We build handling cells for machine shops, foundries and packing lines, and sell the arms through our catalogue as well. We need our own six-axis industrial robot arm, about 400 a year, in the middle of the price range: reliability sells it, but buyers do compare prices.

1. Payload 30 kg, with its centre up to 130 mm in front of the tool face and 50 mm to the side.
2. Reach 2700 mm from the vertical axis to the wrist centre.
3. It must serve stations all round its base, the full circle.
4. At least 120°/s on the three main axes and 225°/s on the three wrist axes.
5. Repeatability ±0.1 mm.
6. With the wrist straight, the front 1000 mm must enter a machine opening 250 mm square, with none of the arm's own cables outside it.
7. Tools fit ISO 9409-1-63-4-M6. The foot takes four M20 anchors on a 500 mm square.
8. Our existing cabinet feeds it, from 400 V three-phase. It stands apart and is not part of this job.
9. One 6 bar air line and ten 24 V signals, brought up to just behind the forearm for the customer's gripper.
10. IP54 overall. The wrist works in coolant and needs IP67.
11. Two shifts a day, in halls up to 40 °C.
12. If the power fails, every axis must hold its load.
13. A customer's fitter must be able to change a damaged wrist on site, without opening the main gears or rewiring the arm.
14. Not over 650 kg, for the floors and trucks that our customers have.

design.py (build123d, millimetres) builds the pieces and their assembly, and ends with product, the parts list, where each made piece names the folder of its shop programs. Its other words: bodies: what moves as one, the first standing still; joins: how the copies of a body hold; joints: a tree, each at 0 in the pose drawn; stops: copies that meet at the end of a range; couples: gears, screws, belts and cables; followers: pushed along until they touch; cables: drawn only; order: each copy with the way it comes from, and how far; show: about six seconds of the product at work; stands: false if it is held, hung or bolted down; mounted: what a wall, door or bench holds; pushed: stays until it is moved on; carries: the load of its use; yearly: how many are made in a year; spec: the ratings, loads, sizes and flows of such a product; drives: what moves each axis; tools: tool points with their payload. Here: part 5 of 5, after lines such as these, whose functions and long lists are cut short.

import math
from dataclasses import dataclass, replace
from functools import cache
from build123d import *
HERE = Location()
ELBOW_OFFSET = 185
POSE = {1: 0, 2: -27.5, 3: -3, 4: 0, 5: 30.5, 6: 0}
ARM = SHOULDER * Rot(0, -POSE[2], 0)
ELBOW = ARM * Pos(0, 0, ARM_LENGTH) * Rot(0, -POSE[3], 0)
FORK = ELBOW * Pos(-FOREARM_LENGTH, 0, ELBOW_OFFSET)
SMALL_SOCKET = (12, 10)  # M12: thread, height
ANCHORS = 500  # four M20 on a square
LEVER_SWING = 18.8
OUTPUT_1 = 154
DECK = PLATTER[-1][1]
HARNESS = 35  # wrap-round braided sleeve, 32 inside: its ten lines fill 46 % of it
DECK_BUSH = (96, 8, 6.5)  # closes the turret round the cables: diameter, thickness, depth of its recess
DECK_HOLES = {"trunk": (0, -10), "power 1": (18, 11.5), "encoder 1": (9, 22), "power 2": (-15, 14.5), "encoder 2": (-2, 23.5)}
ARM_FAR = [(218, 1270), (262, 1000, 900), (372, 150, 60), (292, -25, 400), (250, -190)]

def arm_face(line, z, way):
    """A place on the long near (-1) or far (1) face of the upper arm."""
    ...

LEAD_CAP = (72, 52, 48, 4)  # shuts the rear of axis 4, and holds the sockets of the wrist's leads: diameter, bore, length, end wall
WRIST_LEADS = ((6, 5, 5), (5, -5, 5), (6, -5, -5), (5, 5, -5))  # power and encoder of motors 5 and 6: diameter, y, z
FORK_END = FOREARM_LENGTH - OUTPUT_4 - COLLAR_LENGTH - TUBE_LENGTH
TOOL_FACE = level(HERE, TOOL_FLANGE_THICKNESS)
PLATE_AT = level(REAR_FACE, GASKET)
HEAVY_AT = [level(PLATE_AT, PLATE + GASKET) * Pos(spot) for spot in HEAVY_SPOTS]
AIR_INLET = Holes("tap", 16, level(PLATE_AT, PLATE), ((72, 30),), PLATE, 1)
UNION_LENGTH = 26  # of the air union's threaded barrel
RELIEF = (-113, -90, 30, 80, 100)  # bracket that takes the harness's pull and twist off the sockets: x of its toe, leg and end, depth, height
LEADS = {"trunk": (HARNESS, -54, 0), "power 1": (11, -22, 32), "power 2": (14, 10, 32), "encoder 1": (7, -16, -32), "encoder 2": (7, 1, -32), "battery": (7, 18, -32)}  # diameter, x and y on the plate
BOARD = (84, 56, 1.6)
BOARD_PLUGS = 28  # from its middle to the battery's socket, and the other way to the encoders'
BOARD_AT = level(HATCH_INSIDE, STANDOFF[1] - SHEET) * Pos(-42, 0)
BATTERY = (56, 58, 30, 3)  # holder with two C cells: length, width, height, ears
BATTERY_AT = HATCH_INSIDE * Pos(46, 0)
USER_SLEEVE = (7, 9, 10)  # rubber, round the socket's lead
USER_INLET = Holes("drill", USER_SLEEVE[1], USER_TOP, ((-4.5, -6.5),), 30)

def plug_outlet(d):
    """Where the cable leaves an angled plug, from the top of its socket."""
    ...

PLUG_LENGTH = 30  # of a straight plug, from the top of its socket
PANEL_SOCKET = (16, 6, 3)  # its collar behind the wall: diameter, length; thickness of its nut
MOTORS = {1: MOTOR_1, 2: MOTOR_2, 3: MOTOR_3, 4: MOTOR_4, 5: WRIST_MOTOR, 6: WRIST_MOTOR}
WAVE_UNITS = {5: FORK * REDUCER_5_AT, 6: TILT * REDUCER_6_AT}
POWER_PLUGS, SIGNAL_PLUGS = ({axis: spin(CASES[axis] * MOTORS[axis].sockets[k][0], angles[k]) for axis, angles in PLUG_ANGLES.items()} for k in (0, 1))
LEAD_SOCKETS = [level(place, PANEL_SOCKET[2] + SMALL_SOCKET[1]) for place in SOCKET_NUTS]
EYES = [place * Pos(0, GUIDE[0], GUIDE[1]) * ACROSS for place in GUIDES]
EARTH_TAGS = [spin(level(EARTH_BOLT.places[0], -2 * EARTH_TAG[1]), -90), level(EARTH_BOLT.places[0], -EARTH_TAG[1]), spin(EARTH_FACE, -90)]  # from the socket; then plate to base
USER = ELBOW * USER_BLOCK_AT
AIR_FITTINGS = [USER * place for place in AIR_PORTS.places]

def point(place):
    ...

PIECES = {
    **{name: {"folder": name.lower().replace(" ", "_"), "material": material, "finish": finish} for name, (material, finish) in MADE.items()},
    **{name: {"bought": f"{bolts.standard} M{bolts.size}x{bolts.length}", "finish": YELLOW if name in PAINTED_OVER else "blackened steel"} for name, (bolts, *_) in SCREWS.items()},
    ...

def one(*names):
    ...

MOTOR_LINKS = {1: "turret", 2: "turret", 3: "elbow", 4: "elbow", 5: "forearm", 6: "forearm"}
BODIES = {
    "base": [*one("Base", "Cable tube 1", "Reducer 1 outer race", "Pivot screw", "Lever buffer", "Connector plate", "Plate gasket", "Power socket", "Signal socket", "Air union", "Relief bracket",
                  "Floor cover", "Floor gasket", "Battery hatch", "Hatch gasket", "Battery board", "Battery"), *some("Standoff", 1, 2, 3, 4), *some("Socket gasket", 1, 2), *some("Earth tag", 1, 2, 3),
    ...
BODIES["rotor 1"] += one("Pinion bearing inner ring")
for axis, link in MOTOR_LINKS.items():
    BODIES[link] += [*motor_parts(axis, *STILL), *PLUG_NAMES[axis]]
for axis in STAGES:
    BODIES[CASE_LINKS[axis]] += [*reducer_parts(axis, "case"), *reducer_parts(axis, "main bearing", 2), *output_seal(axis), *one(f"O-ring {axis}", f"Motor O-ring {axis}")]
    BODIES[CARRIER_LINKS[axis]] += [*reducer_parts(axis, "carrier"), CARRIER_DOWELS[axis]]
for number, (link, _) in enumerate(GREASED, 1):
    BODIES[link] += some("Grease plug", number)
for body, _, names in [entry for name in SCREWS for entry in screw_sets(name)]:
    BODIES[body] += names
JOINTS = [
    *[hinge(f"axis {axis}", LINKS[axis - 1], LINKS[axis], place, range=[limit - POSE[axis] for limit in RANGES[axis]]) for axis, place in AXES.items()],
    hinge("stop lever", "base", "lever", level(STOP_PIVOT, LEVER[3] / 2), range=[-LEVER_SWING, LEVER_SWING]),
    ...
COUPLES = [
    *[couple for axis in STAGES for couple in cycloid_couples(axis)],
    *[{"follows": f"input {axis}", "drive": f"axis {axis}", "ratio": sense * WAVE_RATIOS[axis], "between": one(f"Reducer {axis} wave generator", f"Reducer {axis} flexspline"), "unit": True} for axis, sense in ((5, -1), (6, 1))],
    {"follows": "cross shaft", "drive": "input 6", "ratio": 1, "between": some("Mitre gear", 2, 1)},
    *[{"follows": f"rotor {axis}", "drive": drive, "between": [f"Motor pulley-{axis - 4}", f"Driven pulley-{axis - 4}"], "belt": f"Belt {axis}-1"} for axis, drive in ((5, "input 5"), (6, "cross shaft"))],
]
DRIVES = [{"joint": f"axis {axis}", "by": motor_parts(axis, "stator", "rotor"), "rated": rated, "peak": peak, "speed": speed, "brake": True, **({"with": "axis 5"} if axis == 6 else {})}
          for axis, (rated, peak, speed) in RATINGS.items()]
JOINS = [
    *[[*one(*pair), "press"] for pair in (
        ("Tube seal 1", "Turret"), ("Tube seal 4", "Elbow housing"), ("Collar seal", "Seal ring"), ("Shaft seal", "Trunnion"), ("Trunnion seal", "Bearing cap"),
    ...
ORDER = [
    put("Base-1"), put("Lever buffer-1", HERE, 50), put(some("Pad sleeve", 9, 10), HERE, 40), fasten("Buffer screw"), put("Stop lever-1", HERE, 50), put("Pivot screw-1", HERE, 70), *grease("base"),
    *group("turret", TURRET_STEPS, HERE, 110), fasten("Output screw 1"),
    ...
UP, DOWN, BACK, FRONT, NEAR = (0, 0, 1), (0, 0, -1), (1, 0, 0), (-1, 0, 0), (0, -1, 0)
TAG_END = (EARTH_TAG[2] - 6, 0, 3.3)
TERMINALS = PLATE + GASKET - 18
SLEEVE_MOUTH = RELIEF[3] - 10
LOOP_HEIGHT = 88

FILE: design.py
SLEEVED = {  # the lines in the sleeve: diameter, and where each lies in its mouth at the base and at the elbow
    "power 3": (10, (0, 10.5), (7, 8)), "encoder 3": (6, (-12, -2), (-2, 12)), "power 4": (8, (-9.5, 6), (11, -2)), "encoder 4": (6, (-8, -9), (2, -1)),
    "power 5": (6, (8.5, 8), (-11, -4)), "encoder 5": (5, (-1, -4.5), (-12, 3)), "power 6": (6, (-2, 2), (-4, 4)), "encoder 6": (5, (7, -9), (-9, 9)),
    "user": (USER_SLEEVE[0], (0, -12), (5, -11)), "air": (8, (11, -0.5), (-4, -11)),
}
TRUNK_LOOP = [((190, -74, 79), (-1, -0.6, -0.5)), ((39, -199, 42), (-1, -0.5, -0.2)), ((-145, -148, 29), (-1, 1, 0.05)), ((-201, 29, 32), (0.05, 1, -0.1)), ((-104, 185, 30), (1, 0.25, 0)), ((27, 70, 42), (-0.15, -1, 0.25))]
CAP_SOCKETS = (2, 3, 1, 0)  # of the wrist's four leads


def via(body, place, *points):
    """Points of a cable on one link: each a spot and the way that the cable runs there, as this place has them."""
    return [[body, point(place * Pos(spot)), list(((place * Pos(heading)).position - place.position).normalized())] for spot, heading in points]


def into_plug(axis, kind):
    """kind: 0 for the motor's power, 1 for its encoder."""
    return via(MOTOR_LINKS[axis], (POWER_PLUGS, SIGNAL_PLUGS)[kind][axis], (plug_outlet(MOTORS[axis].sockets[kind][1]), FRONT))


def cable(d, *runs, finish="black rubber"):
    return {"d": d, "finish": finish, "through": [spot for run in runs for spot in run]}


def lead(name, *runs, **look):
    """From its socket in the connector plate, through the relief bracket. The sleeve begins just before that."""
    d, x, y = LEADS[name]
    return cable(d, via("base", PLATE_AT, ((x, y, -SLEEVE_MOUTH if name == "trunk" else TERMINALS), DOWN), ((x, y, -RELIEF[3]), DOWN)), *runs, **look)


def round_dome(radius, height, *angles):
    """The slack loop, clockwise under the dome. With it each cable has over 1.2 m between its two grips to take the twist of axis 1: 150 degrees a metre at most."""
    return [spot for angle in angles for spot in via("base", Rot(0, 0, angle), ((radius, 0, height), NEAR))]


def up_axis_1(name):
    """Up the tube, to the bush that turns with the turret."""
    x, y = DECK_HOLES[name]
    return via("base", HERE, ((x, y, OUTPUT_1 - 6), UP)) + via("turret", HERE, ((x, y, DECK - DECK_BUSH[2]), UP))


def motor_lead(name, radius, *last):
    """A lead of motor 1 or 2. The four lie side by side in their loop, above the sleeve."""
    (x, y), (_, side, rise) = DECK_HOLES[name], LEADS[name]
    height = LOOP_HEIGHT + rise / 4
    loop = via("base", HERE, ((170, 1.4 * side - 10, height), (-1, -0.75, -rise / 160))) + round_dome(radius, height, -75, -130, 175)
    return lead(name, loop, via("base", HERE, ((-75, radius - 28, height), BACK), ((x, y + 58, height), NEAR)), up_axis_1(name), *last)


def on_arm(z, height):
    return via("arm", ARM * arm_face(ARM_FAR, z, 1), ((0, 0, height), NEAR))


def into_sleeve(name, *first):
    """From its terminal, or from the points given, to the sleeve's mouth in the base."""
    d, (u, v), _ = SLEEVED[name]
    place = PLATE_AT * Pos(*LEADS["trunk"][1:])
    return cable(d, *(first or [via("base", place, ((1.6 * u, 1.4 * v + math.copysign(18, v), TERMINALS), DOWN))]), via("base", place, ((u, v, -SLEEVE_MOUTH), DOWN)))


def from_sleeve(name, points, *last):
    """From the sleeve's mouth behind the elbow's guide, by these points on the elbow."""
    d, _, (u, v) = SLEEVED[name]
    return cable(d, via("elbow", EYES[1], ((u, v, -8), DOWN)), via("elbow", ELBOW, *points), *last)


def to_lead_cap(name, number, *points):
    return from_sleeve(name, points, via("elbow", LEAD_SOCKETS[number], ((0, 0, PLUG_LENGTH), DOWN)))


def wrist_lead(number, axis, kind):
    """From its socket in the lead cap; it twists over 0.85 m as far as the wrist seal, and is a torsion cable for 360 degrees a metre. It comes round the motor's cap to its plug."""
    (d, y, z), side, socket = WRIST_LEADS[number], 1 if axis == 5 else -1, CAP_SOCKETS[number]
    x, across = (FORK.inverse() * (POWER_PLUGS, SIGNAL_PLUGS)[kind][axis]).position.X, side * (40, 30)[kind]
    return cable(d, via("elbow", LEAD_SOCKETS[socket], ((0, 0, -SMALL_SOCKET[1] - LEAD_CAP[3] - sum(PANEL_SOCKET[1:])), DOWN)), via("forearm", ELBOW, ((-84, y, ELBOW_OFFSET + z), FRONT)),
                 via("forearm", FORK, ((FORK_END, y, z), FRONT), ((FORK_END - 30, y, z), FRONT), ((290, 0.6 * across, side * 26), (-1, 0.3 * side, 0.3 * side)), ((x + 26, across, side * 37), FRONT),
                     ((x, side * 61, side * 27), (0, side, 0))), into_plug(axis, kind))


# Electrics. The cabinet (3 x 400 V, 7 kVA) holds six drives, the 24 V supplies and the two-channel stop circuit, which takes the torque off all drives and drops all brakes.
# Rails: motor phases 400 V from the drives, at the power socket (40 A poles for motors 1 and 2, 16 A for the rest); brakes 24 V, 4.2 A in all, one output each; encoders 5 V, 1.2 A, at the signal socket;
# encoder memory 3.6 V, 0.3 mA, from the battery through the battery board; user signals 24 V, 2 A; air 6 bar; earth from the power socket to the plate's stud, and on to the base's own;
# each motor's lead carries its earth. The fuses of the phases and of the 24 V rails are in the cabinet, the battery's is on its board.
# Motor 1: drive 1, 24 A peak, own lead 4 x 2.5 + brake pair. Motor 2: drive 2, 35 A peak, own lead 4 x 6 + brake pair. Each has its own encoder lead, with the winding's thermistor.
# Motor 3: drive 3, 16 A peak, 4 x 1.5 + brake pair. Motor 4: drive 4, 9 A peak, 4 x 0.75 + brake pair. Motors 5 and 6: drives 5 and 6, 5 A peak each, 4 x 0.5 + brake pair.
# The leads of motors 3 to 6, of their encoders and of the user block, and the air hose, run in the sleeve from the base to the elbow; they are drawn outside it only
CABLES = [
    lead("trunk", via("base", HERE, *TRUNK_LOOP), up_axis_1("trunk"), via("turret", HERE, ((52, 80, 455), (0.5, 0.87, 0))), via("turret", EYES[0], ((0, 0, 0), UP)),
         via("turret", HERE, ((140, 385, 400), (-0.3, 0.95, -0.2))), via("arm", ARM, ((210, 535, -40), (-1, 0.05, 0.1)), ((40, 465, 55), (-0.45, -0.5, 0.7))),
         *[on_arm(z, height) for z, height in ((245, HARNESS / 2), (315, 19), (490, -33), (700, -33), (875, 19), (945, HARNESS / 2))],
         via("elbow", ELBOW, ((-40, 330, 66), (-0.35, 0.35, 1)), ((-92, 274, 232), (0, -0.8, 0.6))), via("elbow", EYES[1], ((0, 0, 0), DOWN), ((0, 0, -8), DOWN))),
    *[into_sleeve(name) for name in SLEEVED if name != "air"],
    into_sleeve("air", via("base", AIR_INLET.places[0], ((0, 0, -UNION_LENGTH), DOWN)), via("base", PLATE_AT, ((45, 18, -45), (-1, -0.45, -0.1)), ((-16, 0, -45), FRONT))),
    motor_lead("power 1", 186, via("turret", HERE, ((59, -11, 406), (1, -0.45, 0.9)), ((162, -133, 554), (0.3, -1, 0.35))), into_plug(1, 0)),
    motor_lead("encoder 1", 174, via("turret", HERE, ((38, 11, 385), (1, -0.4, 0.6)), ((106, -14, 471), (0.5, -0.55, 1)), ((152, -121, 603), (0.15, -1, 0.45))), into_plug(1, 1)),
    motor_lead("power 2", 150, via("turret", HERE, ((-48, -40, 428), (-0.55, -0.8, 0.1))), into_plug(2, 0)),
    motor_lead("encoder 2", 164, via("turret", HERE, ((-62, -50, 452), (-0.4, -0.9, 0.15)), ((-110, -186, 474), (-0.5, -0.85, 0.05))), into_plug(2, 1)),
    from_sleeve("power 3", [((19, 25, 171), (-0.25, -1, -0.55)), ((-42, -98, 96), (-0.65, -1, -0.95))], into_plug(3, 0)),
    from_sleeve("encoder 3", [((-8, 16, 148), (0.05, -1, -0.3)), ((-37, -133, 75), (-0.3, -1, -0.3))], into_plug(3, 1)),
    from_sleeve("power 4", [((30, 17, 236), (0, -1, 0.3))], into_plug(4, 0)),
    from_sleeve("encoder 4", [((42, 1, 229), (0.4, -1, 0.3))], into_plug(4, 1)),
    from_sleeve("air", [((-81, -51, 250), (-0.35, -1, 0)), ((-151, -119, 274), (-1, -0.9, 0.3))], via("elbow", AIR_FITTINGS[1], ((0, 0, 22), DOWN))),
    from_sleeve("user", [((-72, -44, 264), (-0.8, -1, 0)), ((-158, -108, 272), (-0.6, -1, 0.65))], via("elbow", USER * USER_INLET.places[0], ((0, 0, 24), DOWN), ((0, 0, -24), DOWN))),
    to_lead_cap("power 5", 2, ((23, 34, 203), (0.25, -1, -0.15))), to_lead_cap("encoder 5", 3, ((31, 27, 195), (-0.05, -1, 0.3))),
    to_lead_cap("power 6", 1, ((35, 31, 182), (-0.35, -1, -0.5))), to_lead_cap("encoder 6", 0, ((9, 52, 200), (1, -0.45, 0.2))),
    wrist_lead(0, 5, 0), wrist_lead(1, 5, 1), wrist_lead(2, 6, 0), wrist_lead(3, 6, 1),
    *[cable(2, via("base", BATTERY_AT, ((-20, 14 * side, BATTERY[2] - 13), FRONT)), via("base", BOARD_AT, ((42, 4 * side, 24), FRONT), ((BOARD_PLUGS, 1.25 * side, BOARD[2]), DOWN)), finish=f"{colour} plastic")
      for side, colour in ((1, "red"), (-1, "black"))],
    lead("battery", via("base", HERE, ((170, 56, 76), (-1, 0.6, 0)), ((30, 190, 80), (-1, 0.3, 0))), via("base", BOARD_AT, ((-BOARD_PLUGS, 0, BOARD[2]), DOWN)), finish="grey plastic"),
    cable(5, via("base", EARTH_TAGS[0], (TAG_END, BACK)), via("base", PLATE_AT, ((47, 14, -25), (-1, 0.25, -0.6))), via("base", HEAVY_AT[0], ((50, -11, -18), UP)), finish="green plastic"),
    cable(5, via("base", EARTH_TAGS[1], (TAG_END, BACK)), via("base", PLATE_AT, ((110, -32, -26), DOWN)), via("base", EARTH_TAGS[2], (TAG_END, FRONT)), finish="green plastic"),
]


def moves(*angles):
    return {"move": {f"axis {axis}": angle - POSE[axis] for axis, angle in enumerate(angles, 1)}, "seconds": 1.4}


product = {
    "name": "Six-axis industrial robot arm, 30 kg at 2700 mm",
    "yearly": 400,
    "pieces": PIECES,
    "bodies": BODIES,
    "joins": JOINS,
    "joints": JOINTS,
    "couples": COUPLES,
    "followers": [{"joint": "stop lever", "between": one("Stop lever", "Neck ring"), "pushed": True}],
    "stops": [{"joint": "stop lever", "at": angle, "between": one("Stop lever", "Lever buffer")} for angle in (-LEVER_SWING, LEVER_SWING)],
    "drives": DRIVES,
    "tools": [{"on": "Tool flange-1", "at": point(WAVE_UNITS[6] * TOOL_FACE), "payload_kg": 30}],
    "carries": [{"on": ["Tool flange-1"], "newtons": 300}],
    "cables": CABLES,
    "order": ORDER,
    "show": [moves(-70, 20, 0, 0, 70, -90), moves(-70, 50, 10, 0, 30, -90), moves(10, -10, -20, 90, 60, 60), moves(115, 40, 15, 0, 35, 280), moves(*POSE.values())],
    "stands": False,
    "mounted": ["Base-1"],
    "spec": {"grams": 520000, "volts": 400, "ip": 54, "mates": [["Tool flange-1", "PCD 63"], ["Base-1", f"holes {ANCHORS}"]]},
}
